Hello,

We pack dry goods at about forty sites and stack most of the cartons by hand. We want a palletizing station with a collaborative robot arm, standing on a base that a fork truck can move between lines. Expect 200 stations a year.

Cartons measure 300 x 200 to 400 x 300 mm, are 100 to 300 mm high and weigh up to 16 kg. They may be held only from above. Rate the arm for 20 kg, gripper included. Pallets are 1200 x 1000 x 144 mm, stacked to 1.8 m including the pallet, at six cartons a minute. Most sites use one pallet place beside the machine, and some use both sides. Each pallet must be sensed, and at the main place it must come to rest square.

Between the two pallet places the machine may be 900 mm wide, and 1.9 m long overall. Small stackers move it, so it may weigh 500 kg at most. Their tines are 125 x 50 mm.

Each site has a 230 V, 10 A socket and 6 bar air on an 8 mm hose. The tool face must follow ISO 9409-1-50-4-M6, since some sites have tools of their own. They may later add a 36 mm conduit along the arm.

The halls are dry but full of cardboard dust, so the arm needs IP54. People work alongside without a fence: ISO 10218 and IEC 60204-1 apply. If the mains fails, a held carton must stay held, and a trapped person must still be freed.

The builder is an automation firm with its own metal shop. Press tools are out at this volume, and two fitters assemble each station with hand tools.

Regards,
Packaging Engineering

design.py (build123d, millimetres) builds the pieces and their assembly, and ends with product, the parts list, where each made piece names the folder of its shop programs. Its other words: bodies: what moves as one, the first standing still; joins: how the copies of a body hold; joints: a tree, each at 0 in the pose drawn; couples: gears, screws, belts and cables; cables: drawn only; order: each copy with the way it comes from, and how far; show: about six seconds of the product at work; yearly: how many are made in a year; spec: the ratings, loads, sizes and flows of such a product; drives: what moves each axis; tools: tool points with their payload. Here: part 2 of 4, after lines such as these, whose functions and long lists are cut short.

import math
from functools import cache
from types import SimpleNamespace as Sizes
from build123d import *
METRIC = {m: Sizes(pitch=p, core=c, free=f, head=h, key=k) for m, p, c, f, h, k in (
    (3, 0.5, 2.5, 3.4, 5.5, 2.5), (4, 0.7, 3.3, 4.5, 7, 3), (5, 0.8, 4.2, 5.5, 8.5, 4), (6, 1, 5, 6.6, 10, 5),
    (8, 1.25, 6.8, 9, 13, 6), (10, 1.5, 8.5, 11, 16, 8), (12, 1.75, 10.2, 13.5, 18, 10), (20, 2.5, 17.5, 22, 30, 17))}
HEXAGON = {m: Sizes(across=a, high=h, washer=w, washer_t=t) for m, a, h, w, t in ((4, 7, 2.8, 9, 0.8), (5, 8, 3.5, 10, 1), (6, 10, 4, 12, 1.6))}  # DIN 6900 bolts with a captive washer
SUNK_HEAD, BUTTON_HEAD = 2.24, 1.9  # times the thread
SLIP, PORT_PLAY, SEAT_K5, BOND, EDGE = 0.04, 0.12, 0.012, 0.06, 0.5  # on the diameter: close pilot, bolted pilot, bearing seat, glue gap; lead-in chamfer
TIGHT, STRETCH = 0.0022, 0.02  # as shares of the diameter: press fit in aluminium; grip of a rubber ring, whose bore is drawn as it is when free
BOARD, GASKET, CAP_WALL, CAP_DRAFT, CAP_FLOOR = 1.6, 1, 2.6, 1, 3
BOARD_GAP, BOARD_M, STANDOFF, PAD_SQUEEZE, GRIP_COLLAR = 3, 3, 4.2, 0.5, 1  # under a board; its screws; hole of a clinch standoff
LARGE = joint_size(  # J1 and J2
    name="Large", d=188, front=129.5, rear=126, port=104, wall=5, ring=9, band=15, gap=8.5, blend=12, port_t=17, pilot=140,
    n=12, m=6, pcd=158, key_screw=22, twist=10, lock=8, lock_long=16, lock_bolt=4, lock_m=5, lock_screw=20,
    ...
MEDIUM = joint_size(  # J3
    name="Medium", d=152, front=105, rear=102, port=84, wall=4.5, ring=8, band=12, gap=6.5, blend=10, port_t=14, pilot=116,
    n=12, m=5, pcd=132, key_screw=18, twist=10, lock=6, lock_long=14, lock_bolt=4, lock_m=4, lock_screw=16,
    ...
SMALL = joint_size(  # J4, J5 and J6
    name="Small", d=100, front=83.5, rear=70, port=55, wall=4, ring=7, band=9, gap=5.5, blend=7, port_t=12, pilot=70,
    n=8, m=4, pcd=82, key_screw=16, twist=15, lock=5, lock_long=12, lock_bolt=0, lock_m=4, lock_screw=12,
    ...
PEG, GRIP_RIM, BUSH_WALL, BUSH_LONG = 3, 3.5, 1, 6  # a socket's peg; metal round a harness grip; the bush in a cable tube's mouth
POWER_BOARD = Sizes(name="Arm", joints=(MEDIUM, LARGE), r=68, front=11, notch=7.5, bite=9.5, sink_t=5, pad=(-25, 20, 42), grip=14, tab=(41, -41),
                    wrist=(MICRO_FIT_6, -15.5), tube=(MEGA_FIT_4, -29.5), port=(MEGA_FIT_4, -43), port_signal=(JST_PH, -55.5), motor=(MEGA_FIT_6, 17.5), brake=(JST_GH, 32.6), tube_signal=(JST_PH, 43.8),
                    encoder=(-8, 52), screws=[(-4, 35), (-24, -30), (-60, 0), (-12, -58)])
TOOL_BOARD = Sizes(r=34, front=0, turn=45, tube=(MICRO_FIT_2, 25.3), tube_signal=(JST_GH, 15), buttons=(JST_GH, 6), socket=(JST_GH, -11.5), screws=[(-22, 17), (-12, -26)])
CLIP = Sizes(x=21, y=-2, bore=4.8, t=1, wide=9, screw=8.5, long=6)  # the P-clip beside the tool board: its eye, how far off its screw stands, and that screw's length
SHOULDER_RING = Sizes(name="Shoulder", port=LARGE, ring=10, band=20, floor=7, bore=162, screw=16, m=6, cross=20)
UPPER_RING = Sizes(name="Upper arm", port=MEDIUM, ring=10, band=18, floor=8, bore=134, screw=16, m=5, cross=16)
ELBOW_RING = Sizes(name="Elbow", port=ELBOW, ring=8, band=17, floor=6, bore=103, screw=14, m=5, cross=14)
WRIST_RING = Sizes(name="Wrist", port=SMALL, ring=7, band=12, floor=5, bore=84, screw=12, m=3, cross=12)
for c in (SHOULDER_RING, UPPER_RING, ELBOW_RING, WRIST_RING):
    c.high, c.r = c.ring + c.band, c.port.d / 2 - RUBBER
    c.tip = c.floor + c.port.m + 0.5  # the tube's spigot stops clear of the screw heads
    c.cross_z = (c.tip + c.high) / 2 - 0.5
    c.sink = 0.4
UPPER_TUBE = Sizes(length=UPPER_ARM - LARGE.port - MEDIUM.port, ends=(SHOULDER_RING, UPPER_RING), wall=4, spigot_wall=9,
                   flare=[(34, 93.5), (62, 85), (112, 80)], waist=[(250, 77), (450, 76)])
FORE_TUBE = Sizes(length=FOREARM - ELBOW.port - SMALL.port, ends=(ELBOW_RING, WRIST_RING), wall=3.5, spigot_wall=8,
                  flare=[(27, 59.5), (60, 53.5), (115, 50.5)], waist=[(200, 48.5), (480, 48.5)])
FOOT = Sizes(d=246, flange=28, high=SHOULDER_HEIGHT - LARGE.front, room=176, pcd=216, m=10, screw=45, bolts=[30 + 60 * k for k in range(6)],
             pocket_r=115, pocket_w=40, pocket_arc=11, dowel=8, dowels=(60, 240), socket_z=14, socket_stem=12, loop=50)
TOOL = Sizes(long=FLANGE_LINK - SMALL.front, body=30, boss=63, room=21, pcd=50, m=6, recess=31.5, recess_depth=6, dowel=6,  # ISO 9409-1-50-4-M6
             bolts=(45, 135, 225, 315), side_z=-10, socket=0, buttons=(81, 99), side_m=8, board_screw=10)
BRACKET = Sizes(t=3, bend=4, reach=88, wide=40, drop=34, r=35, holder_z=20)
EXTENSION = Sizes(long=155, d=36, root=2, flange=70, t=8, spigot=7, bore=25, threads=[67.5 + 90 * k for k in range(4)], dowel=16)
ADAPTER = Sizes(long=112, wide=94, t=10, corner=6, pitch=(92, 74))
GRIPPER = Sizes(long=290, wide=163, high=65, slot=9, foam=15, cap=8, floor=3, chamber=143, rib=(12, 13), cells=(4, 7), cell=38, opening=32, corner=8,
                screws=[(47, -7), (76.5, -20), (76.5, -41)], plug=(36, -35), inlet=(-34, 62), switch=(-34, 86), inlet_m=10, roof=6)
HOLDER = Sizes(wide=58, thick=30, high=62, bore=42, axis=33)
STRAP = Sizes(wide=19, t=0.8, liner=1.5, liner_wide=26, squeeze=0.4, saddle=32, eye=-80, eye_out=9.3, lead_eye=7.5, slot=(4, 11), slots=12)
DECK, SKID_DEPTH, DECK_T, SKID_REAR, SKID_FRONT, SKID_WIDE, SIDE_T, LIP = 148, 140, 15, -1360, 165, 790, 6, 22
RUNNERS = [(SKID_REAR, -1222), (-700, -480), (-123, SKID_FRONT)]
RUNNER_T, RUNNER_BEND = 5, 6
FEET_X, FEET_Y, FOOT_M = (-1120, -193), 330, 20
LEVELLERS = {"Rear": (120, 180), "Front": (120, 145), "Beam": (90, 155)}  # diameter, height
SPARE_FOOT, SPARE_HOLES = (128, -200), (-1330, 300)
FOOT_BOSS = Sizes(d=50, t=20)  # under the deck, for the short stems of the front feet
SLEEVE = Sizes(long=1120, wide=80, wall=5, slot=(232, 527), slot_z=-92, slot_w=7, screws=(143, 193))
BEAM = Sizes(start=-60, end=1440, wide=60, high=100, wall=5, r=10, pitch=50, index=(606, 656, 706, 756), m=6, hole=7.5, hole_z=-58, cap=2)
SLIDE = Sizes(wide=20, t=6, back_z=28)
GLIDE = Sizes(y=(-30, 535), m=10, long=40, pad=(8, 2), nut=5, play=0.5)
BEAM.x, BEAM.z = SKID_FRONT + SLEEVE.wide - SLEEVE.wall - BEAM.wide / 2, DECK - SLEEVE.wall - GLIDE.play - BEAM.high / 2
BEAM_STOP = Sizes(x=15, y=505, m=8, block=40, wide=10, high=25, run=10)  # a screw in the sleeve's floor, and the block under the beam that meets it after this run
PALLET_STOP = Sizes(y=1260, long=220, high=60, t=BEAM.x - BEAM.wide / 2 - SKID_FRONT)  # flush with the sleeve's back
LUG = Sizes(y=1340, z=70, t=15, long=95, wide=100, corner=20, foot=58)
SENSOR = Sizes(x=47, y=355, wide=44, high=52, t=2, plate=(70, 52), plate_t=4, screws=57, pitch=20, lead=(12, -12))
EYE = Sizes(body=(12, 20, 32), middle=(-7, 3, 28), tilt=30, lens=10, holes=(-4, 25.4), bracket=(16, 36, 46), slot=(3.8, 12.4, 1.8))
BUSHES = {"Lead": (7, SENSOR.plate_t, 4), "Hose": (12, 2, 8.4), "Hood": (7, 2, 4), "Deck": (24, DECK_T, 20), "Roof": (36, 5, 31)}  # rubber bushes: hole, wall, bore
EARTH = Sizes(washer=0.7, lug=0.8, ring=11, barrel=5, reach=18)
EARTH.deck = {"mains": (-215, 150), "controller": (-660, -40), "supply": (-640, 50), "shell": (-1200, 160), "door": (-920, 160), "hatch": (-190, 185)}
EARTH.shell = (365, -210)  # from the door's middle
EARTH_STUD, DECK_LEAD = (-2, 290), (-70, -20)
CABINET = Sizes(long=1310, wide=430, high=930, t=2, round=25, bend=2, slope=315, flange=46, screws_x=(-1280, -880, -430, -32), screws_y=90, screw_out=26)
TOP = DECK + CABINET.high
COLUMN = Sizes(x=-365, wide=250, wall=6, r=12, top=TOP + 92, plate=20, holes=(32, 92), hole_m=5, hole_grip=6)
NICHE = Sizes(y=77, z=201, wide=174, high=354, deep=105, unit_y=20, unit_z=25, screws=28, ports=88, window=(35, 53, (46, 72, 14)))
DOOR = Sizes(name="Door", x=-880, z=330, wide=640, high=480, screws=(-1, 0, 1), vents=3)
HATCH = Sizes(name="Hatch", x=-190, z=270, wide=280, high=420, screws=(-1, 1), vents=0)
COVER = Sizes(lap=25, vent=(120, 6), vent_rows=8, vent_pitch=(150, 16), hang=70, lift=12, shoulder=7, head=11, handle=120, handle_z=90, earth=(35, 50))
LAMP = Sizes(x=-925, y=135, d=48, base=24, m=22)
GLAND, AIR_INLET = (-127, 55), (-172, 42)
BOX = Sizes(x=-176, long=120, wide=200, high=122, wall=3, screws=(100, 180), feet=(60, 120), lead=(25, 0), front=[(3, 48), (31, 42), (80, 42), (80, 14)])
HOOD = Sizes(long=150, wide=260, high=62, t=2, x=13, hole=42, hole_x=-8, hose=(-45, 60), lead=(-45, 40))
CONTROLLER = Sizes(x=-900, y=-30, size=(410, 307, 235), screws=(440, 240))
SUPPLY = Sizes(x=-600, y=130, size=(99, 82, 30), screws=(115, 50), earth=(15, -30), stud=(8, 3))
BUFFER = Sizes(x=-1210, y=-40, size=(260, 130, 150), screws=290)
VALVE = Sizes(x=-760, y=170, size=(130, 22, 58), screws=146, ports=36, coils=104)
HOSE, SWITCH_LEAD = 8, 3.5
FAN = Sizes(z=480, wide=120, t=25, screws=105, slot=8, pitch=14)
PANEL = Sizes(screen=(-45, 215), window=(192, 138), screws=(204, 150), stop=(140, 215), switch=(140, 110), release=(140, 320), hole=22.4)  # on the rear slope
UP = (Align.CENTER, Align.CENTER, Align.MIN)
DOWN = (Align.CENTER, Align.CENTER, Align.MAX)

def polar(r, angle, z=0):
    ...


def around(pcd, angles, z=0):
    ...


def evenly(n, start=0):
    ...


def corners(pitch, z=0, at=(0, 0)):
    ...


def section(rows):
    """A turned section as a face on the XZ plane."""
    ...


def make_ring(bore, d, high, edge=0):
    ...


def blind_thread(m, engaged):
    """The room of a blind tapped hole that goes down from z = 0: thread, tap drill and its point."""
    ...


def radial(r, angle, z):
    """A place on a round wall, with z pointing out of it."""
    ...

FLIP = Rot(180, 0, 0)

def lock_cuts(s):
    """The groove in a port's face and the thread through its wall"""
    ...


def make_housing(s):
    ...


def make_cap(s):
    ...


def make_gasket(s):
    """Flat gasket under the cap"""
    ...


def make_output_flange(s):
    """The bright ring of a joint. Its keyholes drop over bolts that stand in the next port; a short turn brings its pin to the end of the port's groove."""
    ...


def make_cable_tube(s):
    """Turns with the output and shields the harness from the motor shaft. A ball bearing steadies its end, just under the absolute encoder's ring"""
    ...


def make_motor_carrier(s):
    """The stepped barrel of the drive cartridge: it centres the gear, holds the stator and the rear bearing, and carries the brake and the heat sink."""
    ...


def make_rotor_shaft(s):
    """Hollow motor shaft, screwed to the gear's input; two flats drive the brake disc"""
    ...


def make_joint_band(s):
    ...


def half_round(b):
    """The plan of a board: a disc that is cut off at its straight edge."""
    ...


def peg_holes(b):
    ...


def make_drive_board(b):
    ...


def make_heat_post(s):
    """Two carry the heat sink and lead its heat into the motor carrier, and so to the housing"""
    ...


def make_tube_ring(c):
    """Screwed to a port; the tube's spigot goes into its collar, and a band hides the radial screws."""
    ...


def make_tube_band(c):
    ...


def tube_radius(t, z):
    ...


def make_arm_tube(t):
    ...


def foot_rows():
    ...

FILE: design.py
def make_foot():
    with BuildPart() as foot:
        revolve(section(foot_rows()), Axis.Z)
        with BuildSketch(Plane.XY.offset(FOOT.flange)):
            for a in FOOT.bolts:
                SlotArc(Edge.make_three_point_arc(*(polar(FOOT.pocket_r, a + k * FOOT.pocket_arc) for k in (-1, 0, 1))), FOOT.pocket_w)
        extrude(amount=FOOT.high, mode=Mode.SUBTRACT)
        with Locations(*around(FOOT.pcd, FOOT.bolts)):
            Cylinder(METRIC[FOOT.m].free / 2, FOOT.flange, align=UP, mode=Mode.SUBTRACT)
        with Locations(*around(FOOT.pcd, FOOT.dowels)):
            Cylinder(FOOT.dowel / 2, 1.5 * FOOT.dowel, align=UP, mode=Mode.SUBTRACT)
        with Locations(*around(LARGE.pcd, LARGE.bolts, FOOT.high)):
            add(blind_thread(LARGE.m, LARGE.key_depth), mode=Mode.SUBTRACT)
        with Locations((0, 0, FOOT.high)):
            add(lock_cuts(LARGE), mode=Mode.SUBTRACT)
        with Locations(radial(FOOT.d / 2, 0, FOOT.socket_z)):  # M20 x 1.5 for the arm's socket
            Cylinder(10, (FOOT.d - FOOT.room) / 2 + 2, align=DOWN, mode=Mode.SUBTRACT)
    return foot.part


def tool_rows():
    end = -TOOL.long
    return [(0, end + TOOL.recess_depth), (TOOL.recess / 2, end + TOOL.recess_depth), (TOOL.recess / 2, end, EDGE), ((TOOL.boss - SLIP) / 2, end, EDGE),
            ((TOOL.boss - SLIP) / 2, -TOOL.body), (SMALL.r, -TOOL.body, 2), (SMALL.r, 0, EDGE), (SMALL.pilot / 2, 0, EDGE), (SMALL.pilot / 2, -TOOL.room), (0, -TOOL.room)]


TOOL_FLOOR = Pos(0, 0, -TOOL.room) * Rot(0, 0, TOOL_BOARD.turn)  # where the tool board stands
TOOL_BOARD_GRIP = TOOL.board_screw - BOARD - BOARD_GAP
CLIP_SCREW = (CLIP.x - CLIP.screw, CLIP.y)


def make_tool_board():
    plan = half_round(TOOL_BOARD)
    with BuildPart() as board:
        with BuildSketch():
            add(plan)
            with Locations(*TOOL_BOARD.screws):
                Circle(BOARD_M / 2 + 0.1, mode=Mode.SUBTRACT)
            with Locations(*peg_holes(TOOL_BOARD)):
                Circle(PEG / 2, mode=Mode.SUBTRACT)
        extrude(amount=BOARD)
    return board.part


def make_harness_clip():
    """P-clip; its screw is at the origin."""
    r = CLIP.bore / 2 + CLIP.t
    with BuildPart() as clip:
        with BuildSketch(Plane.XZ):
            with Locations((CLIP.screw, 0)):
                Rectangle(CLIP.screw + CLIP.wide / 2, 2 * CLIP.t, align=(Align.MAX, Align.MIN))
            with Locations((CLIP.screw, r)):
                Circle(r)
                Circle(CLIP.bore / 2, mode=Mode.SUBTRACT)
        extrude(amount=CLIP.wide / 2, both=True)
        Cylinder(METRIC[BOARD_M].free / 2, 2 * CLIP.t, align=UP, mode=Mode.SUBTRACT)
    return clip.part


def make_tool_flange():
    with BuildPart() as body:
        revolve(section(tool_rows()), Axis.Z)
        with Locations(*around(SMALL.pcd, SMALL.bolts)):
            add(blind_thread(SMALL.m, SMALL.key_depth), mode=Mode.SUBTRACT)
        add(lock_cuts(SMALL), mode=Mode.SUBTRACT)
        with Locations(*(TOOL_FLOOR * Pos(*at) for at in (*TOOL_BOARD.screws, CLIP_SCREW))):
            add(blind_thread(BOARD_M, TOOL_BOARD_GRIP), mode=Mode.SUBTRACT)
        with Locations(*(Pos(at) * FLIP for at in around(TOOL.pcd, TOOL.bolts, -TOOL.long))):
            add(blind_thread(TOOL.m, 9), mode=Mode.SUBTRACT)
        with Locations((TOOL.pcd / 2, 0, -TOOL.long)):
            Cylinder(TOOL.dowel / 2, 8, align=UP, mode=Mode.SUBTRACT)
        with Locations(*(radial(SMALL.r, a, TOOL.side_z) for a in (TOOL.socket, *TOOL.buttons))):
            Cylinder(TOOL.side_m / 2, SMALL.r - SMALL.pilot / 2 + 1, align=DOWN, mode=Mode.SUBTRACT)
    return body.part


# ================================================================ Tool
def rounded_box(size, r, z=0):
    with BuildPart() as box:
        with BuildSketch(Plane.XY.offset(z)):
            RectangleRounded(size[0], size[1], r)
        extrude(amount=size[2])
    return box.part


def bent_leg(t, r, angle, straight):
    """Section of a bend and the flange after it, on the XZ plane. It starts at x = 0 from a sheet between z = 0 and t, and folds up; a negative angle folds down."""
    a, way = math.radians(abs(angle)), math.copysign(1, angle)

    def at(radius, turn, run=0):
        return Vector(radius * math.sin(turn) + run * math.cos(turn), 0, t / 2 + way * (r + t / 2 - radius * math.cos(turn) + run * math.sin(turn)))

    arcs = [Edge.make_three_point_arc(at(k, 0), at(k, a / 2), at(k, a)) for k in (r, r + t)]
    runs = [at(r, a), at(r, a, straight), at(r + t, a, straight), at(r + t, a)]
    return Face(Wire([*arcs, Edge.make_line(at(r, 0), at(r + t, 0)), *(Edge.make_line(p, q) for p, q in zip(runs, runs[1:]))]))


def tray_sides(tray):
    """For each flange of a tray: its direction, the distance and the two ends of its bend, its straight length, and its ears that close the corners."""
    half = [tray.size[0] / 2, tray.size[1] / 2]
    edge = {a: half[a // 90 % 2] - (tray.r + tray.t) * (a in tray.legs) for a in (0, 90, 180, 270)}
    for a, high in tray.legs.items():
        ears = [(tray.r - 0.2 if a in (0, 180) else tray.r + tray.t) * ((a + turn) % 360 in tray.legs) for turn in (-90, 90)]
        yield a, edge[a], (-edge[(a - 90) % 360], edge[(a + 90) % 360]), high - tray.r - tray.t, ears


def tray_base(tray):
    x, y, cut = tray.size[0] / 2, tray.size[1] / 2, lambda a: (tray.r + tray.t) * (a in tray.legs)
    return -x + cut(180), -y + cut(270), x - cut(0), y - cut(90)


def make_tray(tray):
    """A sheet with flanges folded up; sizes are outside. holes: x, y, d in the base; side_holes: flange, along, height, d;
    windows: flange, along, height, their sizes up and along with the corners' radius, and their lean."""
    x0, y0, x1, y1 = tray_base(tray)
    with BuildPart() as part:
        with Locations((x0, y0)):
            Box(x1 - x0, y1 - y0, tray.t, align=Align.MIN)
        for a, edge, (v0, v1), straight, (e0, e1) in tray_sides(tray):
            turn = Rot(0, 0, a)
            extrude(turn * Pos(edge, v0) * bent_leg(tray.t, tray.r, 90, straight), v1 - v0, dir=polar(1, a + 90))
            with Locations(turn * Pos(edge + tray.r, v0 - e0, tray.r + tray.t)):
                Box(tray.t, v1 - v0 + e0 + e1, straight, align=Align.MIN)
        for x, y, d in tray.holes:
            with Locations((x, y)):
                Cylinder(d / 2, tray.t, align=UP, mode=Mode.SUBTRACT)
        for a, along, high, d in tray.side_holes:
            with Locations(Rot(0, 0, a) * Pos(0, along) * radial(tray.size[a // 90 % 2] / 2, 0, high)):
                Cylinder(d / 2, tray.t, align=DOWN, mode=Mode.SUBTRACT)
        for a, along, high, size, lean in tray.windows:
            with BuildSketch(Plane(Rot(0, 0, a) * Pos(0, along) * radial(tray.size[a // 90 % 2] / 2, 0, high))):
                RectangleRounded(*size, rotation=-lean)
            extrude(amount=-tray.t, mode=Mode.SUBTRACT)
    return part.part


def tray(size, t, r, legs, holes=(), side_holes=(), windows=()):
    return Sizes(size=size, t=t, r=r, legs=legs, holes=holes, side_holes=side_holes, windows=windows)


def bracket_holes():
    return [(0, 0, TOOL.recess + 0.3), (TOOL.pcd / 2, 0, TOOL.dowel + 0.6), *((x, y, METRIC[TOOL.m].free) for x, y, _ in around(TOOL.pcd, TOOL.bolts))]


def make_bracket():
    """Clamped under the tool flange; its bent end carries a conduit holder."""
    b, edge = BRACKET, BRACKET.reach - BRACKET.bend - BRACKET.t
    with BuildPart() as bracket:
        with BuildSketch():
            Circle(b.r)
            Rectangle(edge, b.wide, align=(Align.MIN, Align.CENTER))
            for x, y, d in bracket_holes():
                with Locations((x, y)):
                    Circle(d / 2, mode=Mode.SUBTRACT)
        extrude(amount=b.t)
        extrude(Pos(edge, -b.wide / 2) * bent_leg(b.t, b.bend, 90, b.drop - b.bend - b.t), b.wide, dir=(0, 1, 0))
        with Locations(radial(b.reach, 0, b.holder_z)):
            Cylinder(METRIC[6].free / 2, b.t, align=DOWN, mode=Mode.SUBTRACT)
    return bracket.part


def extension_end():
    """The outside of one end, from its spigot's face to the rim of its flange."""
    e, spigot = EXTENSION, (TOOL.recess - SLIP) / 2
    return [(spigot, -e.spigot, EDGE), (spigot, 0), (e.flange / 2, 0, EDGE), (e.flange / 2, e.t)]


def make_extension_tube():
    """Stem and both flanges, turned in one piece. Screws go up through the first flange, and their key through the second, which is tapped. A dowel clocks each."""
    e, r = EXTENSION, EXTENSION.d / 2
    half = [(e.bore / 2, -e.spigot), *extension_end(), (r + e.root, e.t), (r + 0.293 * e.root, e.t + 0.293 * e.root, "arc"), (r, e.t + e.root)]
    with BuildPart() as spool:
        revolve(section([*half, *((row[0], e.long - row[1], *row[2:]) for row in half[::-1])]), Axis.Z)
        with Locations(*around(TOOL.pcd, TOOL.bolts)):
            Cylinder(METRIC[TOOL.m].free / 2, e.long, align=UP, mode=Mode.SUBTRACT)
        with Locations(*around(TOOL.pcd, e.threads, e.long)):
            Cylinder(TOOL.m / 2, e.t, align=DOWN, mode=Mode.SUBTRACT)
        with Locations((TOOL.pcd / 2, 0)):
            Cylinder(TOOL.dowel / 2, e.long, align=UP, mode=Mode.SUBTRACT)
    return spool.part


def make_adapter_plate():
    with BuildPart() as plate:
        with BuildSketch():
            RectangleRounded(ADAPTER.long, ADAPTER.wide, ADAPTER.corner)
            Circle(TOOL.recess / 2 + 0.15, mode=Mode.SUBTRACT)
            with Locations(*around(TOOL.pcd, EXTENSION.threads)):
                Circle(METRIC[TOOL.m].free / 2, mode=Mode.SUBTRACT)
            with Locations((TOOL.pcd / 2, 0)):
                Circle(TOOL.dowel / 2, mode=Mode.SUBTRACT)
            with Locations(*corners(ADAPTER.pitch)):
                Circle(METRIC[8].free / 2, mode=Mode.SUBTRACT)
        extrude(amount=ADAPTER.t)
        with Locations(*around(TOOL.pcd, EXTENSION.threads, ADAPTER.t)):
            Cone(1, SUNK_HEAD * TOOL.m / 2, SUNK_HEAD * TOOL.m / 2 - 1, align=DOWN, mode=Mode.SUBTRACT)
    return plate.part


PROFILE_LONG = GRIPPER.long - 2 * GRIPPER.cap
CAP_HOLES = [(side * x, z, 0) for side in (-1, 1) for x, z in GRIPPER.screws]
CAP_PORTS = [(side * GRIPPER.plug[0], GRIPPER.plug[1], 0) for side in (-1, 1, 0)]
GRIPPER_ENDS = [Rot(0, 0, a) * Pos(0, -PROFILE_LONG / 2) * Rot(90, 0, 0) for a in (0, 180)]


def make_gripper_body():
    """Slotted profile of the area gripper, hollow as its vacuum chamber, on its valve plate; z = 0 is its top."""
    g = GRIPPER
    with BuildPart() as body:
        with BuildSketch(Plane.XZ):
            RectangleRounded(g.wide, g.high - g.floor, 2, align=(Align.CENTER, Align.MAX))
            with Locations((-g.wide / 2, -g.high / 2 + 2), (g.wide / 2, -g.high / 2 + 2)):
                Rectangle(10, g.slot, mode=Mode.SUBTRACT)
            with Locations((0, -g.roof)):
                Rectangle(g.chamber, g.high - 2 * g.roof, align=(Align.CENTER, Align.MAX), mode=Mode.SUBTRACT)
            with Locations(*((side * ADAPTER.pitch[0] / 2, -g.roof / 2) for side in (-1, 1))):  # ribs under the roof, for the adapter's screws
                Rectangle(*g.rib, align=(Align.CENTER, Align.MAX))
        extrude(amount=PROFILE_LONG / 2, both=True)
        with Locations((0, 0, -g.high)):
            Box(g.wide, g.long, g.floor, align=UP)
            with GridLocations(g.cell, g.cell, *g.cells):
                Cylinder(2, 7, align=UP, mode=Mode.SUBTRACT)
        with Locations(*corners(ADAPTER.pitch)):
            Cylinder(4, 14, align=DOWN, mode=Mode.SUBTRACT)
        with Locations(g.inlet, g.switch):  # for the ejector's air and the vacuum switch
            Cylinder(g.inlet_m / 2, g.roof, align=DOWN, mode=Mode.SUBTRACT)
        with Locations(*(end * Pos(at) for end in GRIPPER_ENDS for at in CAP_HOLES)):
            Cylinder(2, 12, align=DOWN, mode=Mode.SUBTRACT)
    return body.part


def make_gripper_foam():
    """28 cells of 969 mm2 hold 814 N at the -30 kPa that a carton leaves: four times the rated load. The cells are"""
    with BuildPart() as foam:
        with BuildSketch():
            RectangleRounded(GRIPPER.wide - 4, GRIPPER.long - 4, 6)
            with GridLocations(GRIPPER.cell, GRIPPER.cell, *GRIPPER.cells):
                RectangleRounded(GRIPPER.opening, GRIPPER.opening, GRIPPER.corner, mode=Mode.SUBTRACT)
        extrude(amount=GRIPPER.foam)
    return foam.part


def make_gripper_end(ported):
    with BuildPart() as end:
        with BuildSketch():
            RectangleRounded(GRIPPER.wide, GRIPPER.high - GRIPPER.floor, 2, align=(Align.CENTER, Align.MAX))
            with Locations(*CAP_HOLES):
                Circle(METRIC[4].free / 2, mode=Mode.SUBTRACT)
            if ported:
                with Locations(*CAP_PORTS):
                    Circle(5, mode=Mode.SUBTRACT)
        extrude(amount=GRIPPER.cap)
    return end.part


def make_port_plug():
    with BuildPart() as plug:
        add(make_fitting(14, 3, 11, 5, 6))
        Cylinder(5, 7, align=DOWN)
    return plug.part


def make_fitting(across, high, d, long, bore):
    """A hexagon with a round nose: plugs, air fittings and sockets."""
    with BuildPart() as fitting:
        with BuildSketch():
            RegularPolygon(across / 2, 6, major_radius=False)
        extrude(amount=high)
        Cylinder(d / 2, long, align=UP)
        with Locations((0, 0, long)):
            Cylinder(bore / 2, long - 1, align=DOWN, mode=Mode.SUBTRACT)
    return fitting.part


def make_panel_fitting(across, high, d, long, bore, m, thread):
    """The same with a threaded stem, bored through."""
    with BuildPart() as fitting:
        add(make_fitting(across, high, d, long, bore))
        Cylinder(m / 2, thread, align=DOWN)
        Cylinder(bore / 2, 2 * (long + thread), mode=Mode.SUBTRACT)
    return fitting.part


def make_arm_socket():
    with BuildPart() as socket:
        add(make_panel_fitting(24, 6, 23, 30, POWER_BOARD.grip, 20, FOOT.socket_stem))
        Cylinder(POWER_BOARD.grip / 2, 26, align=UP)  # its insert; the contacts are not drawn
    return socket.part


def make_vacuum_switch():
    with BuildPart() as switch:
        add(make_fitting(14, 5, 13, 24, SWITCH_LEAD))
        Cylinder(GRIPPER.inlet_m / 2, 7, align=DOWN)
    return switch.part


def make_air_inlet():
    """Bulkhead elbow; its mouth points down, along -x."""
    with BuildPart() as elbow:
        add(make_panel_fitting(19, 5, 13, 10, HOSE, 14, 10))
        with Locations((0, 0, 16)):
            Sphere(7.5)
            Cylinder(7.5, 22, rotation=(0, -90, 0), align=UP)
            Cylinder(HOSE / 2, 22, rotation=(0, -90, 0), align=UP, mode=Mode.SUBTRACT)
        Cylinder(HOSE / 2, 18, align=UP, mode=Mode.SUBTRACT)
    return elbow.part


def make_button():
    with BuildPart() as button:
        Cylinder(5, 2, align=UP)
        Cylinder(3.5, 3, align=UP)
        Cylinder(TOOL.side_m / 2, 12, align=DOWN)
    return button.part


def make_holder(state):
    """Conduit holder with a hinged lid; it stands on z = 0, the conduit would run along x."""
    h = HOLDER
    with BuildPart() as holder:
        with BuildSketch(Plane.YZ):
            RectangleRounded(h.wide, h.axis, 4, align=(Align.CENTER, Align.MIN))
            with Locations((0, h.axis)):
                if state == "shut":
                    Circle(h.high - h.axis)
                    with Locations((-h.wide / 2, 0), (h.wide / 2, 0)):
                        RectangleRounded(10, 22, 2)
                else:
                    with Locations((-h.wide / 2 + 4, 6)):
                        RectangleRounded(8, 24, 3)
                    with Locations((h.wide / 2 - 3, 0)):
                        Circle(6)
                    SlotArc(Edge.make_three_point_arc((h.wide / 2 - 3, h.axis), (h.wide / 2 + 16, h.axis + 34), (h.wide / 2 - 12, h.axis + 58)).moved(Pos(0, -h.axis)), 8)
                Circle(h.bore / 2, mode=Mode.SUBTRACT)
        extrude(amount=h.thick / 2, both=True)
        Cylinder(3, 10, align=UP, mode=Mode.SUBTRACT)
    return holder.part


def make_strap(r):
    """Slotted steel strap with its draw bolt, the saddle for a holder, which stands at +x, and eyes for the air hose and the vacuum switch's lead."""
    with BuildPart() as strap:
        Cylinder(r + STRAP.liner + STRAP.t, STRAP.wide)
        with PolarLocations(r, STRAP.slots):
            Box(10, *STRAP.slot, mode=Mode.SUBTRACT)
        Box(r + STRAP.saddle, 30, STRAP.liner_wide, align=(Align.MIN, Align.CENTER, Align.CENTER))
        with Locations((r + 16, 0)):
            Box(26, 24, STRAP.liner_wide, mode=Mode.SUBTRACT)
        with Locations((r + 7, 0)):
            Cylinder(3, 64, rotation=(90, 0, 0))
            with Locations((0, 22), (0, -22)):
                Cylinder(7, STRAP.wide)
        with Locations(polar(r + STRAP.eye_out, STRAP.eye)):
            Cylinder(HOSE / 2 + 3.5, STRAP.wide - 4)
            with Locations(polar(STRAP.lead_eye, STRAP.eye)):
                Cylinder(SWITCH_LEAD / 2 + 2, STRAP.wide - 4)
                Cylinder(SWITCH_LEAD / 2 + 0.25, STRAP.wide, mode=Mode.SUBTRACT)
            Cylinder(HOSE / 2 + 0.5, STRAP.wide, mode=Mode.SUBTRACT)
        Cylinder(r + STRAP.liner, 2 * STRAP.wide, mode=Mode.SUBTRACT)
        with Locations(radial(r + STRAP.saddle, 0, 0)):
            Cylinder(METRIC[6].free / 2, 3, align=DOWN, mode=Mode.SUBTRACT)
    return strap.part


def make_strap_liner(r):
    return make_ring(2 * r - STRAP.squeeze, 2 * (r + STRAP.liner), STRAP.liner_wide)


def strap_radius(t, z):
    return round(tube_radius(t, z), 2)


# ================================================================ Skid
DECK_WIDE = SKID_WIDE - 2 * SIDE_T
REAR_FEET, FRONT_FEET = ([(x, side * FEET_Y) for side in (-1, 1)] for x in FEET_X)
CABINET_SIDE_SCREWS = [(x, side * (CABINET.wide / 2 + CABINET.screw_out)) for side in (-1, 1) for x in CABINET.screws_x]
CABINET_END_SCREWS = [(x, side * CABINET.screws_y) for x in (CABINET.screw_out, -CABINET.long - CABINET.screw_out) for side in (-1, 1)]
SENSOR_PLACES = [Pos(SENSOR.x, side * SENSOR.y, DECK) * Rot(0, 0, 90 - 90 * side) for side in (-1, 1)]


def spot(place, *at):
    return tuple(round(v, 3) for v in (place * Pos(*at)).position)


def deck_threads():
    """x, y and thread of each tapped hole in the deck."""
    six = [*EARTH.deck.values(), *CABINET_SIDE_SCREWS, *CABINET_END_SCREWS, *((SPARE_HOLES[0], side * SPARE_HOLES[1]) for side in (-1, 1)),
           *(at[:2] for at in corners(CONTROLLER.screws, at=(CONTROLLER.x, CONTROLLER.y))), *((BUFFER.x, BUFFER.y + side * BUFFER.screws / 2) for side in (-1, 1))]
    four = [*(spot(p, side * SENSOR.screws / 2, 0, 0)[:2] for p in SENSOR_PLACES for side in (-1, 1)), *((SUPPLY.x + side * SUPPLY.screws[0] / 2, SUPPLY.y) for side in (-1, 1)),
            *((VALVE.x + side * VALVE.screws / 2, VALVE.y) for side in (-1, 1))]
    return [*((*at, FOOT_M) for at in REAR_FEET), (*EARTH_STUD, 8), *((*at, 6) for at in six), *((*at, 4) for at in four)]


def deck_holes():
    return [(*DECK_LEAD, BUSHES["Deck"][0]), *((*at, METRIC[FOOT_M].free) for at in FRONT_FEET), *((*spot(p, *SENSOR.lead, 0)[:2], 16) for p in SENSOR_PLACES)]


def make_deck():
    with BuildPart() as deck:
        with BuildSketch():
            with Locations((SKID_REAR, 0)):
                Rectangle(SKID_FRONT - SKID_REAR, DECK_WIDE, align=(Align.MIN, Align.CENTER))
            for x, y, d in deck_threads() + deck_holes():
                with Locations((x, y)):
                    Circle(d / 2, mode=Mode.SUBTRACT)
        extrude(amount=DECK_T)
    return deck.part


def make_foot_boss():
    return make_ring(FOOT_M, FOOT_BOSS.d, FOOT_BOSS.t)


def skid_side_outline():
    """Flush with the deck's top at y = 0, with the two fork openings."""
    (a0, a1), (b0, b1), (c0, c1), low = *RUNNERS, -SKID_DEPTH
    return [(a0, 0), (a0, low), (a1, low), (a1, -LIP), (b0, -LIP), (b0, low), (b1, low), (b1, -LIP), (c0, -LIP), (c0, low), (c1, low), (c1, 0)]


def make_skid_side():
    with BuildPart() as side:
        with BuildSketch():
            Polygon(*skid_side_outline(), align=None)
        extrude(amount=SIDE_T)
    return side.part


RUNNER_TRAYS = [tray((x1 - x0, DECK_WIDE), RUNNER_T, RUNNER_BEND, {0: SKID_DEPTH - DECK_T, 180: SKID_DEPTH - DECK_T}) for x0, x1 in RUNNERS]


def box_tube(wide, high, wall, r):
    with BuildSketch() as tube:
        RectangleRounded(wide, high, r)
        RectangleRounded(wide - 2 * wall, high - 2 * wall, r - wall, mode=Mode.SUBTRACT)
    return tube.sketch


SLEEVE_TRAY = tray((SKID_DEPTH, SLEEVE.long), SLEEVE.wall, SLEEVE.wall, {0: SLEEVE.wide, 180: SLEEVE.wide},
                   [(SKID_DEPTH / 2 + BEAM.hole_z, y, BEAM.hole) for y in SLEEVE.screws])


def sleeve_floor(x, y):
    """A place under the sleeve, from the beam's axis, in the sleeve's own coordinates."""
    return Pos(0, y) * radial(SKID_DEPTH / 2, 180, SKID_FRONT + SLEEVE.wide - BEAM.x - x)


STOP_HOLE = sleeve_floor(BEAM_STOP.x, BEAM_STOP.y)
SLEEVE_THREADS = [(STOP_HOLE, BEAM_STOP.m), *((sleeve_floor(0, y), GLIDE.m) for y in GLIDE.y)]


def sleeve_slot():
    with BuildSketch() as slot:
        with Locations((SKID_DEPTH / 2 + SLEEVE.slot_z, sum(SLEEVE.slot) / 2)):
            SlotOverall(SLEEVE.slot[1] - SLEEVE.slot[0], SLEEVE.slot_w, rotation=90)
    return slot.sketch


def make_sleeve():
    """A channel with x upward; with its back plate it is the box that the beam slides in."""
    channel, slot = make_tray(SLEEVE_TRAY), sleeve_slot()
    with BuildPart() as sleeve:
        add(channel)
        extrude(slot, SLEEVE.wall, mode=Mode.SUBTRACT)
        for place, m in SLEEVE_THREADS:
            with Locations(place):
                Cylinder(m / 2, SLEEVE.wall, align=DOWN, mode=Mode.SUBTRACT)
    return sleeve.part


def make_flat(wide, long, t):
    with BuildPart() as flat:
        Box(wide, long, t, align=UP)
    return flat.part


def make_sleeve_back():
    return make_flat(SKID_DEPTH - 2 * SLEEVE.wall, SLEEVE.long, SLEEVE.wall)


def make_slide_strip():
    return make_flat(SLIDE.wide, SLEEVE.long, SLIDE.t)


def make_stop_block():
    return make_flat(BEAM_STOP.wide, BEAM_STOP.block, BEAM_STOP.high)


def make_glide():
    """Set screw with a brass thrust pad; its top face is z = 0."""
    d, high = GLIDE.pad
    body = make_set_screw(GLIDE.m, GLIDE.long - high)
    with BuildPart() as glide:
        add(body)
        with Locations((0, 0, -GLIDE.long)):
            Cylinder(d / 2, high, align=UP)
    return glide.part


def make_pallet_stop():
    return rounded_box((PALLET_STOP.high, PALLET_STOP.long, PALLET_STOP.t), 6)


def beam_holes():
    return [(y, DECK + BEAM.hole_z - BEAM.z) for y in (*SLEEVE.screws, *BEAM.index)]


def make_beam():
    with BuildPart() as beam:
        extrude(Plane.XZ.offset(-BEAM.start) * box_tube(BEAM.wide, BEAM.high, BEAM.wall, BEAM.r), BEAM.end - BEAM.start, dir=(0, 1, 0))
        with Locations(*(Pos(0, y) * radial(BEAM.wide / 2, 0, z) for y, z in beam_holes())):
            Cylinder(BEAM.m / 2, BEAM.wall, align=DOWN, mode=Mode.SUBTRACT)
    return beam.part


def make_beam_cap():
    return rounded_box((BEAM.wide, BEAM.high, BEAM.cap), BEAM.r)


def make_lug():
    with BuildPart() as lug:
        with BuildSketch() as plan:
            Rectangle(LUG.long, LUG.wide, align=(Align.MIN, Align.CENTER))
            chamfer(plan.vertices().group_by(Axis.X)[-1], LUG.corner)
            with Locations((LUG.foot, 0)):
                Circle(FOOT_M / 2, mode=Mode.SUBTRACT)
        extrude(amount=LUG.t)
    return lug.part


PAD, STEM = 9, 43  # a levelling foot's pad, and where its thread begins


def make_leveller(kind):
    d, high = LEVELLERS[kind]
    with BuildPart() as foot:
        revolve(section([(0, PAD), (d / 2, PAD), (d / 2, PAD + 8, 2), (d / 2 - 16, PAD + 12), (16, PAD + 24), (FOOT_M / 2, PAD + 24), (FOOT_M / 2, high, 1.5), (0, high)]), Axis.Z)
        with BuildSketch(Plane.XY.offset(PAD + 24)):
            RegularPolygon(11, 6, major_radius=False)
        extrude(amount=STEM - PAD - 24)
        with Locations((0, 0, PAD)):
            with PolarLocations(d / 2 - 11, 4, 20):
                Cylinder(4, 20, align=UP, mode=Mode.SUBTRACT)
    return foot.part


def make_pad(kind):
    return make_ring(0, LEVELLERS[kind][0] - 1, PAD, 1.5)


SENSOR_HOOD = tray((SENSOR.high, SENSOR.wide), SENSOR.t, SENSOR.t, {0: SENSOR.wide, 90: SENSOR.wide, 270: SENSOR.wide})
EYE_PLACE, EYE_FOOT = Pos(*EYE.middle) * Rot(-EYE.tilt, 0, 0), Pos(*EYE.middle[:2])
EYE_SCREWS = [Pos(0, EYE.holes[0]) * radial(EYE.body[0] / 2, 180, side * EYE.holes[1] / 2) for side in (-1, 1)]

BRACKET_SCREWS = [(1, side * SENSOR.pitch / 2, 0) for side in (-1, 1)]
SENSOR_SCREWS = [spot(EYE_FOOT, *at) for at in BRACKET_SCREWS]
EYE_SLOT, EYE_PIVOT = ((180, -at.Y, at.Z) for at in ((EYE_FOOT.inverse() * EYE_PLACE * place).position for place in EYE_SCREWS))
SENSOR_BRACKET = tray(EYE.bracket[:2], SENSOR.t, SENSOR.t, {180: EYE.bracket[2]}, [(x, y, 3) for x, y, _ in BRACKET_SCREWS], [(*EYE_PIVOT, METRIC[3].free)], [(*EYE_SLOT, EYE.slot, -EYE.tilt)])


def make_sensor_plate():
    with BuildPart() as plate:
        with BuildSketch():
            RectangleRounded(*SENSOR.plate, 3)
            with Locations((-SENSOR.screws / 2, 0), (SENSOR.screws / 2, 0)):
                Circle(METRIC[4].free / 2, mode=Mode.SUBTRACT)
            with Locations(SENSOR.lead):
                Circle(BUSHES["Lead"][0] / 2, mode=Mode.SUBTRACT)
            with Locations(*SENSOR_SCREWS):
                Circle(METRIC[3].free / 2, mode=Mode.SUBTRACT)
        extrude(amount=SENSOR.plate_t)
        with Locations(*SENSOR_SCREWS):
            Cone(SUNK_HEAD * 1.5, 1, SUNK_HEAD * 1.5 - 1, align=UP, mode=Mode.SUBTRACT)
    return plate.part


def make_bush(kind):
    """Collar on z = 0, shank down through the wall."""
    hole, wall, bore = BUSHES[kind]
    shank, collar = round(hole * (1 + STRETCH), 1) / 2, hole / 2 + 1.5
    with BuildPart() as bush:
        revolve(section([(bore / 2, 1.5, 0.3), (collar, 1.5, 0.3), (collar, 0), (shank, 0), (shank, -wall - 1.5, 0.5), (bore / 2, -wall - 1.5)]), Axis.Z)
    return bush.part


def make_sensor():
    with BuildPart() as sensor:
        Box(*EYE.body)
        with Locations((0, EYE.body[1] / 2, EYE.lens)):
            Cylinder(4, 1, rotation=(90, 0, 0))
        with Locations(*EYE_SCREWS):
            Cylinder(1.5, EYE.body[0], align=DOWN, mode=Mode.SUBTRACT)
    return sensor.part


# ================================================================ Column and cabinet; z = 0 is the deck
COLUMN_LONG = COLUMN.top - COLUMN.plate - DECK
COLUMN_HOLES = [Pos(x, 0) * radial(COLUMN.wide / 2, 270, COLUMN.plate / 2) for x in COLUMN.holes]  # spare threads in the plate's edge


def make_column():
    with BuildPart() as column:
        extrude(box_tube(COLUMN.wide, COLUMN.wide, COLUMN.wall, COLUMN.r), COLUMN_LONG)
    return column.part


def make_column_plate():
    with BuildPart() as plate:
        with BuildSketch():
            RectangleRounded(COLUMN.wide, COLUMN.wide, COLUMN.r)
            Circle(20, mode=Mode.SUBTRACT)  # vents the weldment
            with Locations(*around(FOOT.pcd, FOOT.bolts)):
                Circle(FOOT.m / 2, mode=Mode.SUBTRACT)
            with Locations(*around(FOOT.pcd, FOOT.dowels)):
                Circle(FOOT.dowel / 2, mode=Mode.SUBTRACT)
        extrude(amount=COLUMN.plate)
        with Locations(*COLUMN_HOLES):
            add(blind_thread(COLUMN.hole_m, COLUMN.hole_grip), mode=Mode.SUBTRACT)
    return plate.part


KNEE = CABINET.high - CABINET.slope  # where the rear wall turns into the slope
BOX_FEET = [at[:2] for at in corners(BOX.feet)]
CLINCH_HOLE, FLANGE_EAR, EAR_ROUND = 6.4, 46, 15


def cover_screws(c):
    return [(i * (c.wide + COVER.lap) / 2, j * (c.high + COVER.lap) / 2) for i in c.screws for j in (-1, 1)]


def cover_hooks(c):
    return [(side * (c.wide + COVER.lap) / 2, c.high / 2 - COVER.hang) for side in (-1, 1)]


def cover_handle(c):
    return [(side * COVER.handle / 2, c.high / 2 - COVER.handle_z) for side in (-1, 1)]


def cover_earth(c):
    return c.wide / 2 - COVER.earth[0], COVER.earth[1] - c.high / 2


def shell_top_holes():
    return [*((LAMP.x, side * LAMP.y, LAMP.m + 0.4) for side in (-1, 1)), (BOX.x + BOX.lead[0], BOX.lead[1], BUSHES["Roof"][0]), *((BOX.x + x, y, CLINCH_HOLE) for x, y in BOX_FEET)]


def shell_rear(turn):
    """x of the shell's rear edge, this many degrees up its top bend."""
    return -CABINET.long + CABINET.slope - CABINET.round * (1 - math.sin(math.radians(turn)))


def make_cabinet_shell():
    """Both sides and the top in one sheet, with a flange at each foot."""
    c = CABINET
    half, inner = c.wide / 2, c.round - c.t
    with BuildPart() as shell:
        with Locations((0, 0, c.high)):
            Box(c.long, c.wide - 2 * c.round, c.t, align=(Align.MAX, Align.CENTER, Align.MAX))
        for side in (-1, 1):
            turn = Rot(0, 0, 90 * side)
            extrude(turn * Pos(half - c.round, 0, c.high - c.t) * bent_leg(c.t, inner, -90, c.high - c.round - c.bend - c.t), c.long, dir=(-1, 0, 0))
            extrude(turn * Pos(half + c.bend, 0) * Rot(0, 0, 180) * bent_leg(c.t, c.bend, 90, 1), c.long, dir=(-1, 0, 0))
            ear = FLANGE_EAR if side < 0 else 0
            with BuildSketch() as foot:
                with Locations(((ear - c.long) / 2, side * (half + (c.flange + c.bend) / 2))):
                    Rectangle(c.long + ear, c.flange - c.bend)
                if ear:
                    fillet(foot.vertices().group_by(Axis.X)[-1].sort_by(Axis.Y)[0], EAR_ROUND)
            extrude(amount=c.t)
        with BuildSketch(Plane.XZ):  # the slope, cut square to the sheet all the way round
            Polygon((-c.long - 1, KNEE - 1), (shell_rear(0), c.high - c.round), (-c.long - 1, c.high - c.round), align=None)
        extrude(amount=c.wide, both=True, mode=Mode.SUBTRACT)
        with Locations((shell_rear(90), 0, c.high)):
            Box(c.slope + 1, c.wide - 2 * c.round, 10, align=(Align.MAX, Align.CENTER, Align.CENTER), mode=Mode.SUBTRACT)
        for side in (-1, 1):
            cuts = []
            for turn in range(0, 91, 15):
                rim = [(side * (half - c.round + r * math.cos(math.radians(turn))), c.high - c.round + r * math.sin(math.radians(turn))) for r in (inner - 3, c.round + 3)]
                cuts.append(Face(Wire.make_polygon([(shell_rear(turn), *rim[0]), (shell_rear(turn), *rim[1]), (-c.long - 1, *rim[1]), (-c.long - 1, *rim[0])])))
            loft(cuts, mode=Mode.SUBTRACT)
        with BuildSketch(Plane.XY.offset(c.high)):
            with Locations((COLUMN.x, 0)):
                RectangleRounded(COLUMN.wide + 4, COLUMN.wide + 4, COLUMN.r)
            for x, y, d in shell_top_holes():
                with Locations((x, y)):
                    Circle(d / 2)
        extrude(amount=-c.t, mode=Mode.SUBTRACT)
        with BuildSketch(Plane.XZ.offset(-half)):
            for cover in (DOOR, HATCH):
                with Locations((cover.x, cover.z)):
                    RectangleRounded(cover.wide, cover.high, 10)
                    with Locations(*cover_screws(cover), *cover_hooks(cover)):
                        Circle(CLINCH_HOLE / 2)
            with Locations((DOOR.x - EARTH.shell[0], DOOR.z + EARTH.shell[1])):
                Circle(METRIC[6].free / 2)
        extrude(amount=c.t, mode=Mode.SUBTRACT)
        with Locations(*CABINET_SIDE_SCREWS):
            Cylinder(4, c.t, align=UP, mode=Mode.SUBTRACT)
    return shell.part


WALL_WIDE = CABINET.wide - 2 * CABINET.t
WALL_FOOT = CABINET.bend + CABINET.t  # the flat of an end wall starts this far up


def wall_flange():
    """The flange at the foot of an end wall. The wall lies flat, outside face up, with x rising from the deck."""
    c = CABINET
    with BuildPart() as flange:
        extrude(Pos(WALL_FOOT, -WALL_WIDE / 2) * Rot(0, 0, 180) * bent_leg(c.t, c.bend, 90, c.flange - c.bend), WALL_WIDE, dir=(0, 1, 0))
        with Locations(*(Pos(0, side * c.screws_y) * radial(0, 180, c.t + c.screw_out) for side in (-1, 1))):
            Cylinder(4, c.t, align=DOWN, mode=Mode.SUBTRACT)
    return flange.part


def front_wall_holes():
    return [(GLAND[1], -GLAND[0], 16.3), (AIR_INLET[1], -AIR_INLET[0], 14.3)]


def make_front_wall():
    c, flange = CABINET, wall_flange()
    with BuildPart() as wall:
        with BuildSketch() as plan:
            with Locations((WALL_FOOT, 0)):
                Rectangle(c.high - c.t - WALL_FOOT, WALL_WIDE, align=(Align.MIN, Align.CENTER))
            fillet(plan.vertices().group_by(Axis.X)[-1], c.round - c.t)
            with Locations((NICHE.z, -NICHE.y)):
                Rectangle(NICHE.high, NICHE.wide, mode=Mode.SUBTRACT)
            for x, y, d in front_wall_holes():
                with Locations((x, y)):
                    Circle(d / 2, mode=Mode.SUBTRACT)
        extrude(amount=c.t)
        add(flange)
    return wall.part


SLOPE_BEND = (CABINET.bend + CABINET.t) * math.tan(math.radians(22.5))  # from the knee to each end of its bend
SLOPE_LONG = (CABINET.slope - CABINET.t) * math.sqrt(2) - SLOPE_BEND - 0.3
SLOPE_CORNER = 31
SLOPE = Pos(KNEE, 0, CABINET.t) * Rot(0, 45, 0) * Pos(SLOPE_BEND, 0, 0)  # the slope's outer face, in the rear wall's coordinates


def fan_slots():
    """Across and length of each slot of the fan's grille."""
    return [(v, 2 * math.sqrt((FAN.wide / 2 - 4) ** 2 - v * v)) for v in (k * FAN.pitch for k in range(-3, 4))]


def make_rear_wall():
    c, flange = CABINET, wall_flange()
    with BuildPart() as wall:
        with BuildSketch():
            with Locations((WALL_FOOT, 0)):
                Rectangle(KNEE - SLOPE_BEND - WALL_FOOT, WALL_WIDE, align=(Align.MIN, Align.CENTER))
            for v, long in fan_slots():
                with Locations((FAN.z + v, 0)):
                    SlotOverall(long, FAN.slot, rotation=90, mode=Mode.SUBTRACT)
            with Locations(*corners((FAN.screws, FAN.screws), at=(FAN.z, 0))):
                Circle(METRIC[4].free / 2, mode=Mode.SUBTRACT)
        extrude(amount=c.t)
        extrude(Pos(KNEE - SLOPE_BEND, -WALL_WIDE / 2) * bent_leg(c.t, c.bend, -45, 1), WALL_WIDE, dir=(0, 1, 0))
        with BuildSketch(Plane(SLOPE)) as plan:
            Rectangle(SLOPE_LONG, WALL_WIDE, align=(Align.MIN, Align.CENTER))
            fillet(plan.vertices().group_by(Axis.X)[-1], SLOPE_CORNER)
            with Locations(PANEL.screen[::-1]):
                Rectangle(*PANEL.window[::-1], mode=Mode.SUBTRACT)
                with Locations(*corners(PANEL.screws[::-1])):
                    Circle(METRIC[4].free / 2, mode=Mode.SUBTRACT)
            with Locations(PANEL.stop[::-1], PANEL.switch[::-1], PANEL.release[::-1]):
                Circle(PANEL.hole / 2, mode=Mode.SUBTRACT)
        extrude(amount=-c.t)
        add(flange)
    return wall.part


NICHE_SCREWS = [(NICHE.unit_z + 20, -NICHE.unit_y + side * NICHE.screws / 2, 0) for side in (-1, 1)]
NICHE_TUBES = [(NICHE.unit_z, -NICHE.unit_y + side * NICHE.ports / 2, BUSHES["Hose"][0]) for side in (-1, 1)]
NICHE_TRAY = tray((NICHE.high + 4, NICHE.wide + 4), 2, 2, dict.fromkeys((0, 90, 180, 270), NICHE.deep), [*((x, y, METRIC[5].free) for x, y, _ in NICHE_SCREWS), *NICHE_TUBES],
                  windows=[(270, *NICHE.window, 0)])
HOOD_SCREWS = [(x - HOOD.x, y, 0) for x, y, _ in corners(BOX.screws)]
HOOD_TRAY = tray((HOOD.long, HOOD.wide), HOOD.t, HOOD.t, dict.fromkeys((0, 90, 270), HOOD.high), [*((x, y, METRIC[5].free) for x, y, _ in HOOD_SCREWS), (*HOOD.hose, BUSHES["Hose"][0]), (*HOOD.lead, BUSHES["Hood"][0])],
                 [(90, -HOOD.hole_x, HOOD.high / 2 + 2, HOOD.hole)])


def cover_vents(c):
    return [((i - (c.vents - 1) / 2) * COVER.vent_pitch[0], -c.high / 2 + 40 + j * COVER.vent_pitch[1]) for i in range(c.vents) for j in range(COVER.vent_rows)]


def make_cover(c):
    with BuildPart() as cover:
        with BuildSketch():
            RectangleRounded(c.wide + 2 * COVER.lap, c.high + 2 * COVER.lap, 8)
            with Locations(*cover_screws(c), *cover_handle(c)):
                Circle(METRIC[5].free / 2 + 0.25, mode=Mode.SUBTRACT)
            for x, y in cover_hooks(c):
                SlotCenterPoint((x, y - COVER.lift / 2), (x, y), COVER.shoulder + 0.4, mode=Mode.SUBTRACT)
                with Locations((x, y - COVER.lift)):
                    Circle(COVER.head / 2 + 0.75, mode=Mode.SUBTRACT)
            with Locations(cover_earth(c)):
                Circle(METRIC[6].free / 2, mode=Mode.SUBTRACT)
            for at in cover_vents(c):
                with Locations(at):
                    SlotOverall(*COVER.vent, mode=Mode.SUBTRACT)
        extrude(amount=CABINET.t)
    return cover.part


def make_door():
    return make_cover(DOOR)


def make_hatch():
    return make_cover(HATCH)


# ---- Bought units of the cabinet
BOX_FRONT = [Pos(0, y) * radial(BOX.long / 2, 0, z) for y, z in BOX.front]  # screws of the terminal rail


def make_terminal_box():
    with BuildPart() as box:
        add(rounded_box((BOX.long, BOX.wide, BOX.high), 5))
        with BuildSketch(Plane.XY.offset(BOX.wall)):
            Rectangle(BOX.long - 2 * BOX.wall, BOX.wide - 2 * BOX.wall)
            with Locations(*corners((BOX.screws[0] + 4, BOX.screws[1] + 4))):
                Rectangle(16, 16, mode=Mode.SUBTRACT)
        extrude(amount=BOX.high, mode=Mode.SUBTRACT)
        with Locations(*corners(BOX.screws, BOX.high)):
            Cylinder(2.5, 12, align=DOWN, mode=Mode.SUBTRACT)
        with Locations(*BOX_FEET):
            Cylinder(METRIC[5].free / 2, BOX.wall, align=UP, mode=Mode.SUBTRACT)
        with Locations(*BOX_FRONT):
            Cylinder(2, BOX.wall, align=DOWN, mode=Mode.SUBTRACT)
        with Locations(BOX.lead):
            Cylinder(BUSHES["Roof"][0] / 2, BOX.wall, align=UP, mode=Mode.SUBTRACT)
        with Locations((-BOX.long / 2, 0, BOX.high)):  # notch for the arm's socket
            Box(3 * BOX.wall, 36, 2 * (BOX.high - (COLUMN.top - TOP) - FOOT.socket_z + 18), mode=Mode.SUBTRACT)
    return box.part


def make_cased_unit(size, lugs, lug_t, m):
    """A case with a mounting lug at each of these places."""
    with BuildPart() as unit:
        add(rounded_box(size, 3))
        with BuildSketch():
            with Locations(*lugs):
                RectangleRounded(6 * m, 4 * m, 2)
                Circle(METRIC[m].free / 2, mode=Mode.SUBTRACT)
        extrude(amount=lug_t)
    return unit.part


def make_controller():
    return make_cased_unit(CONTROLLER.size, corners(CONTROLLER.screws), 3, 6)


SUPPLY_LUGS = [(side * SUPPLY.screws[0] / 2, 0, 0) for side in (-1, 1)]


def make_supply():
    case = make_cased_unit(SUPPLY.size, SUPPLY_LUGS, 2, 4)
    with BuildPart() as supply:
        add(case)
        with Locations((*SUPPLY.earth, SUPPLY.size[2])):  # its earth terminal
            Cylinder(SUPPLY.stud[0] / 2, SUPPLY.stud[1], align=UP)
    return supply.part


BUFFER_LUGS = [(side * BUFFER.screws / 2, 0, 0) for side in (-1, 1)]


def make_buffer():
    return make_cased_unit(BUFFER.size, BUFFER_LUGS, 3, 6)


VALVE_LUGS = [(side * VALVE.screws / 2, 0, 0) for side in (-1, 1)]
VALVE_PORTS = [(side * VALVE.ports / 2, 0, VALVE.size[2]) for side in (-1, 1)]


def make_gripper_valve():
    case, fitting = make_cased_unit(VALVE.size, VALVE_LUGS, 2, 4), make_fitting(14, 5, 13, 18, HOSE)
    with BuildPart() as valve:
        add(case)
        with Locations(*VALVE_PORTS):
            add(fitting)
    return valve.part


def make_earth_lug():
    with BuildPart() as lug:
        with BuildSketch():
            Circle(EARTH.ring / 2)
            Rectangle(EARTH.reach, EARTH.barrel - 1, align=(Align.MIN, Align.CENTER))
            Circle(3.2, mode=Mode.SUBTRACT)
        extrude(amount=EARTH.lug)
        with Locations((EARTH.reach, 0, EARTH.barrel / 2 + 0.1)):
            Cylinder(EARTH.barrel / 2, EARTH.reach / 2, rotation=(0, 90, 0), align=DOWN)
    return lug.part


def make_fan():
    with BuildPart() as fan:
        add(rounded_box((FAN.wide, FAN.wide, FAN.t), 6))
        Cylinder(FAN.wide / 2 - 3, FAN.t, align=UP, mode=Mode.SUBTRACT)
        Cylinder(21, FAN.t - 2, align=UP)
        with PolarLocations(38, 7):
            Box(41, 16, 1.5, align=UP)
        with Locations(*corners((FAN.screws, FAN.screws))):
            Cylinder(2, FAN.t, align=UP, mode=Mode.SUBTRACT)
    return fan.part


def make_panel_unit(rows, deep):
    """A lamp, button or switch for one 22 mm hole: its head as turned rows, and its threaded body."""
    with BuildPart() as unit:
        revolve(section([(0, -deep), (11, -deep, 1), (11, 0), *rows]), Axis.Z)
    return unit.part


def make_lamp_base():
    return make_panel_unit([(LAMP.d / 2, 0), (LAMP.d / 2, LAMP.base), (0, LAMP.base)], 16)


def make_lamp_dome():
    r = LAMP.d / 2
    with BuildPart() as dome:
        revolve(section([(0, 0), (r, 0), (r, 3), (0.72 * r, 3 + 0.68 * r, "arc"), (0, 3 + 0.95 * r)]), Axis.Z)
    return dome.part


def make_stop_button():
    return make_panel_unit([(15, 0), (15, 8), (11, 8), (11, 20), (20, 22), (20, 30, 3), (0, 33)], 40)


def make_main_switch():
    with BuildPart() as switch:
        add(make_panel_unit([(24, 0), (24, 6), (16, 6), (16, 16), (0, 16)], 40))
        Box(42, 9, 28, align=UP)
    return switch.part


def make_key_switch():
    with BuildPart() as switch:
        add(make_panel_unit([(15, 0), (15, 8), (11, 8), (11, 16, 1), (0, 16)], 40))
        with Locations((0, 0, 16)):
            Box(2.5, 20, 22, align=UP)
    return switch.part


def make_handle():
    half, high, bend = COVER.handle / 2, 40, 15
    with BuildPart() as handle:
        with BuildLine(Plane.XZ) as path:
            FilletPolyline((-half, 0), (-half, high), (half, high), (half, 0), radius=bend)
        with BuildSketch():
            with Locations((-half, 0)):
                Circle(5)
        sweep(path=path.line)
        with Locations((-half, 0), (half, 0)):
            Cylinder(2.5, 12, align=UP, mode=Mode.SUBTRACT)
    return handle.part


def make_screen():
    high, wide = PANEL.window[::-1]
    with BuildPart() as screen:
        add(rounded_box((high + 24, wide + 24, 10), 5))
        Box(high - 0.6, wide - 0.6, 34, align=DOWN)
        with Locations((0, 0, 10)):
            Box(high - 40, wide - 36, 1, align=DOWN, mode=Mode.SUBTRACT)
        with Locations(*corners(PANEL.screws[::-1])):
            Cylinder(2, 8, align=UP, mode=Mode.SUBTRACT)
    return screen.part


REGULATOR_OUT = 56  # from the niche's back to the unit's axis
BOWL = Sizes(r=20, long=135, seam=-32, window=(80, 12), window_x=-86, latch=(22, 12, 3), latch_x=-45, latch_at=-30)
GAUGE = Sizes(r=18, high=33, bezel=2.5)


def make_regulator():
    """Air filter-regulator on its bracket: x up, z out of the niche."""
    with BuildPart() as unit:
        with Locations((0, 0, REGULATOR_OUT)):
            Box(50, 50, 50)
            Cylinder(BOWL.r, BOWL.long, rotation=(0, 90, 0), align=DOWN)
            Cylinder(6, BOWL.long + 20, rotation=(0, 90, 0), align=DOWN)
            with Locations(Pos(BOWL.seam, 0) * Rot(0, 90, 0)):  # the bowl's guard, with its seam, windows and latch
                Torus(BOWL.r, 0.8, mode=Mode.SUBTRACT)
            with Locations(*(Rot(a, 0, 0) * Pos(BOWL.window_x, 0, BOWL.r) for a in evenly(4))):
                Box(*BOWL.window, 6, mode=Mode.SUBTRACT)
            with Locations(Rot(BOWL.latch_at, 0, 0) * Pos(BOWL.latch_x, 0, BOWL.r + 0.5)):
                Box(*BOWL.latch)
            Cylinder(GAUGE.r, GAUGE.high, align=UP)
            with Locations((0, 0, GAUGE.high)):  # the gauge's dial and hand
                Cylinder(GAUGE.r - GAUGE.bezel, 2, align=DOWN, mode=Mode.SUBTRACT)
                Box(GAUGE.r, 1.2, 2, align=DOWN)
            Cylinder(8, NICHE.ports + 16, rotation=(90, 0, 0))
            with Locations((0, -NICHE.ports / 2), (0, NICHE.ports / 2)):  # push-in elbows
                Cylinder(7, 24, align=DOWN)
        with Locations(radial(25, 0, REGULATOR_OUT)):
            Cylinder(4, 20, align=DOWN, mode=Mode.SUBTRACT)
        with Locations((20, 0)):
            Box(20, 44, REGULATOR_OUT - 20, align=UP)
        with Locations(*((20, side * NICHE.screws / 2) for side in (-1, 1))):
            Cylinder(2.5, 12, align=UP, mode=Mode.SUBTRACT)
    return unit.part


def make_regulator_knob():
    with BuildPart() as knob:
        revolve(section([(0, -15), (4, -15), (4, 0), (19, 0, 1), (19, 52, 3), (0, 52)]), Axis.Z)
    return knob.part


# ================================================================ Standard parts
def hex_key(across, deep):
    with BuildPart() as key:
        with BuildSketch():
            RegularPolygon(across / 2, 6, major_radius=False)
        extrude(amount=-deep)
    return key.part


def make_screw(head, m, long):
    """ISO 4762 "Cap", ISO 7380 "Button" or ISO 10642 "Sunk" screw."""
    r, key = m / 2, METRIC[m].key if head == "Cap" else METRIC[m].key * 0.8
    top, rows = {"Cap": (m, [(r, 0), (METRIC[m].head / 2, 0), (METRIC[m].head / 2, m, 0.09 * m)]),
                 "Button": (0.55 * m, [(r, 0), (BUTTON_HEAD * r, 0), (BUTTON_HEAD * r, 0.1 * m), (1.45 * r, 0.38 * m, "arc"), (0.78 * r, 0.55 * m)]),
                 "Sunk": (0, [(r, r - SUNK_HEAD * r), (SUNK_HEAD * r, 0)])}[head]
    socket = hex_key(key, 0.45 * m)
    with BuildPart() as screw:
        revolve(section([(0, -long), (r, -long, min(0.12 * m, 0.6)), *rows, (0, top)]), Axis.Z)
        add(Pos(0, 0, top) * socket, mode=Mode.SUBTRACT)
    return screw.part


def make_set_screw(m, long):
    """ISO 4026; its top face is z = 0."""
    socket = hex_key(m / 2, m / 2)
    with BuildPart() as screw:
        revolve(section([(0, -long), (m / 2, -long, min(0.12 * m, 0.6)), (m / 2, 0), (0, 0)]), Axis.Z)
        add(socket, mode=Mode.SUBTRACT)
    return screw.part


def make_key_bolt(s):
    """Hexagon bolt with its captive washer."""
    h = HEXAGON[s.m]
    with BuildPart() as bolt:
        revolve(section([(0, h.washer_t - s.key_screw), (s.m / 2, h.washer_t - s.key_screw, 0.5), (s.m / 2, 0), (h.washer / 2, 0), (h.washer / 2, h.washer_t), (0, h.washer_t)]), Axis.Z)
        with BuildSketch(Plane.XY.offset(h.washer_t)):
            RegularPolygon(h.across / 2, 6, major_radius=False)
        extrude(amount=h.high)
    return bolt.part


def make_shoulder_screw():
    """DIN 923 M5; its shoulder stands on z = 0."""
    with BuildPart() as screw:
        revolve(section([(0, -7), (2.5, -7, 0.5), (2.5, 0), (COVER.shoulder / 2, 0), (COVER.shoulder / 2, 3), (COVER.head / 2, 3), (COVER.head / 2, 5.7, 0.5), (0, 5.7)]), Axis.Z)
        with Locations((0, 0, 5.7)):
            Box(1.2, COVER.head, 1.3, align=DOWN, mode=Mode.SUBTRACT)
    return screw.part


def make_nut(across, high, m):
    with BuildPart() as nut:
        with BuildSketch():
            RegularPolygon(across / 2, 6, major_radius=False)
            Circle(m / 2, mode=Mode.SUBTRACT)
        extrude(amount=high)
    return nut.part


def make_pillar(m, long):
    with BuildPart() as pillar:
        with BuildSketch():
            RegularPolygon(METRIC[m].head / 2, 6, major_radius=False)
        extrude(amount=long)
        Cylinder(m / 2, 2 * m, align=DOWN)
        with Locations((0, 0, long)):
            Cylinder(m / 2, min(2 * m, long - 1), align=DOWN, mode=Mode.SUBTRACT)
    return pillar.part


def make_clinch_nut():
    with BuildPart() as nut:
        revolve(section([(2.5, -0.9), (CLINCH_HOLE / 2, -0.9), (CLINCH_HOLE / 2, 0), (4.35, 0), (4.35, 2), (2.5, 2)]), Axis.Z)
    return nut.part


def make_wing_screw():
    with BuildPart() as screw:
        Cylinder(4, 16, align=DOWN)
        Cone(8, 6.5, 10, align=UP)
        with BuildSketch(Plane.XZ):
            with Locations(*(Pos(side * 11, 12) * Rot(0, 0, side * 40) for side in (-1, 1))):
                SlotOverall(22, 11)
        extrude(amount=1.6, both=True)
    return screw.part


# ================================================================ The pieces that come in several sizes
def make_large_housing():
    return make_housing(LARGE)


def make_large_band():
    return make_joint_band(LARGE)


def make_large_motor_carrier():
    return make_motor_carrier(LARGE)


def make_large_rotor_shaft():
    return make_rotor_shaft(LARGE)


def make_large_output_flange():
    return make_output_flange(LARGE)


def make_large_cable_tube():
    return make_cable_tube(LARGE)


def make_large_heat_post():
    return make_heat_post(LARGE)


def make_large_gasket():
    return make_gasket(LARGE)


def make_large_cap():
    return make_cap(LARGE)


def make_medium_housing():
    return make_housing(MEDIUM)


def make_medium_band():
    return make_joint_band(MEDIUM)


def make_medium_motor_carrier():
    return make_motor_carrier(MEDIUM)


def make_medium_rotor_shaft():
    return make_rotor_shaft(MEDIUM)


def make_medium_output_flange():
    return make_output_flange(MEDIUM)


def make_medium_cable_tube():
    return make_cable_tube(MEDIUM)


def make_medium_heat_post():
    return make_heat_post(MEDIUM)


def make_medium_gasket():
    return make_gasket(MEDIUM)


def make_medium_cap():
    return make_cap(MEDIUM)


def make_small_housing():
    return make_housing(SMALL)


def make_small_band():
    return make_joint_band(SMALL)


def make_small_motor_carrier():
    return make_motor_carrier(SMALL)


def make_small_rotor_shaft():
    return make_rotor_shaft(SMALL)


def make_small_output_flange():
    return make_output_flange(SMALL)


def make_small_cable_tube():
    return make_cable_tube(SMALL)


def make_small_heat_post():
    return make_heat_post(SMALL)


def make_small_gasket():
    return make_gasket(SMALL)


def make_small_cap():
    return make_cap(SMALL)


def make_shoulder_ring():
    return make_tube_ring(SHOULDER_RING)


def make_shoulder_band():
    return make_tube_band(SHOULDER_RING)


def make_upper_arm_ring():
    return make_tube_ring(UPPER_RING)


def make_upper_arm_band():
    return make_tube_band(UPPER_RING)


def make_elbow_ring():
    return make_tube_ring(ELBOW_RING)


def make_elbow_band():
    return make_tube_band(ELBOW_RING)


def make_wrist_ring():
    return make_tube_ring(WRIST_RING)


def make_wrist_band():
    return make_tube_band(WRIST_RING)


def make_upper_arm_tube():
    return make_arm_tube(UPPER_TUBE)


def make_forearm_tube():
    return make_arm_tube(FORE_TUBE)


def make_arm_drive_board():
    return make_drive_board(POWER_BOARD)
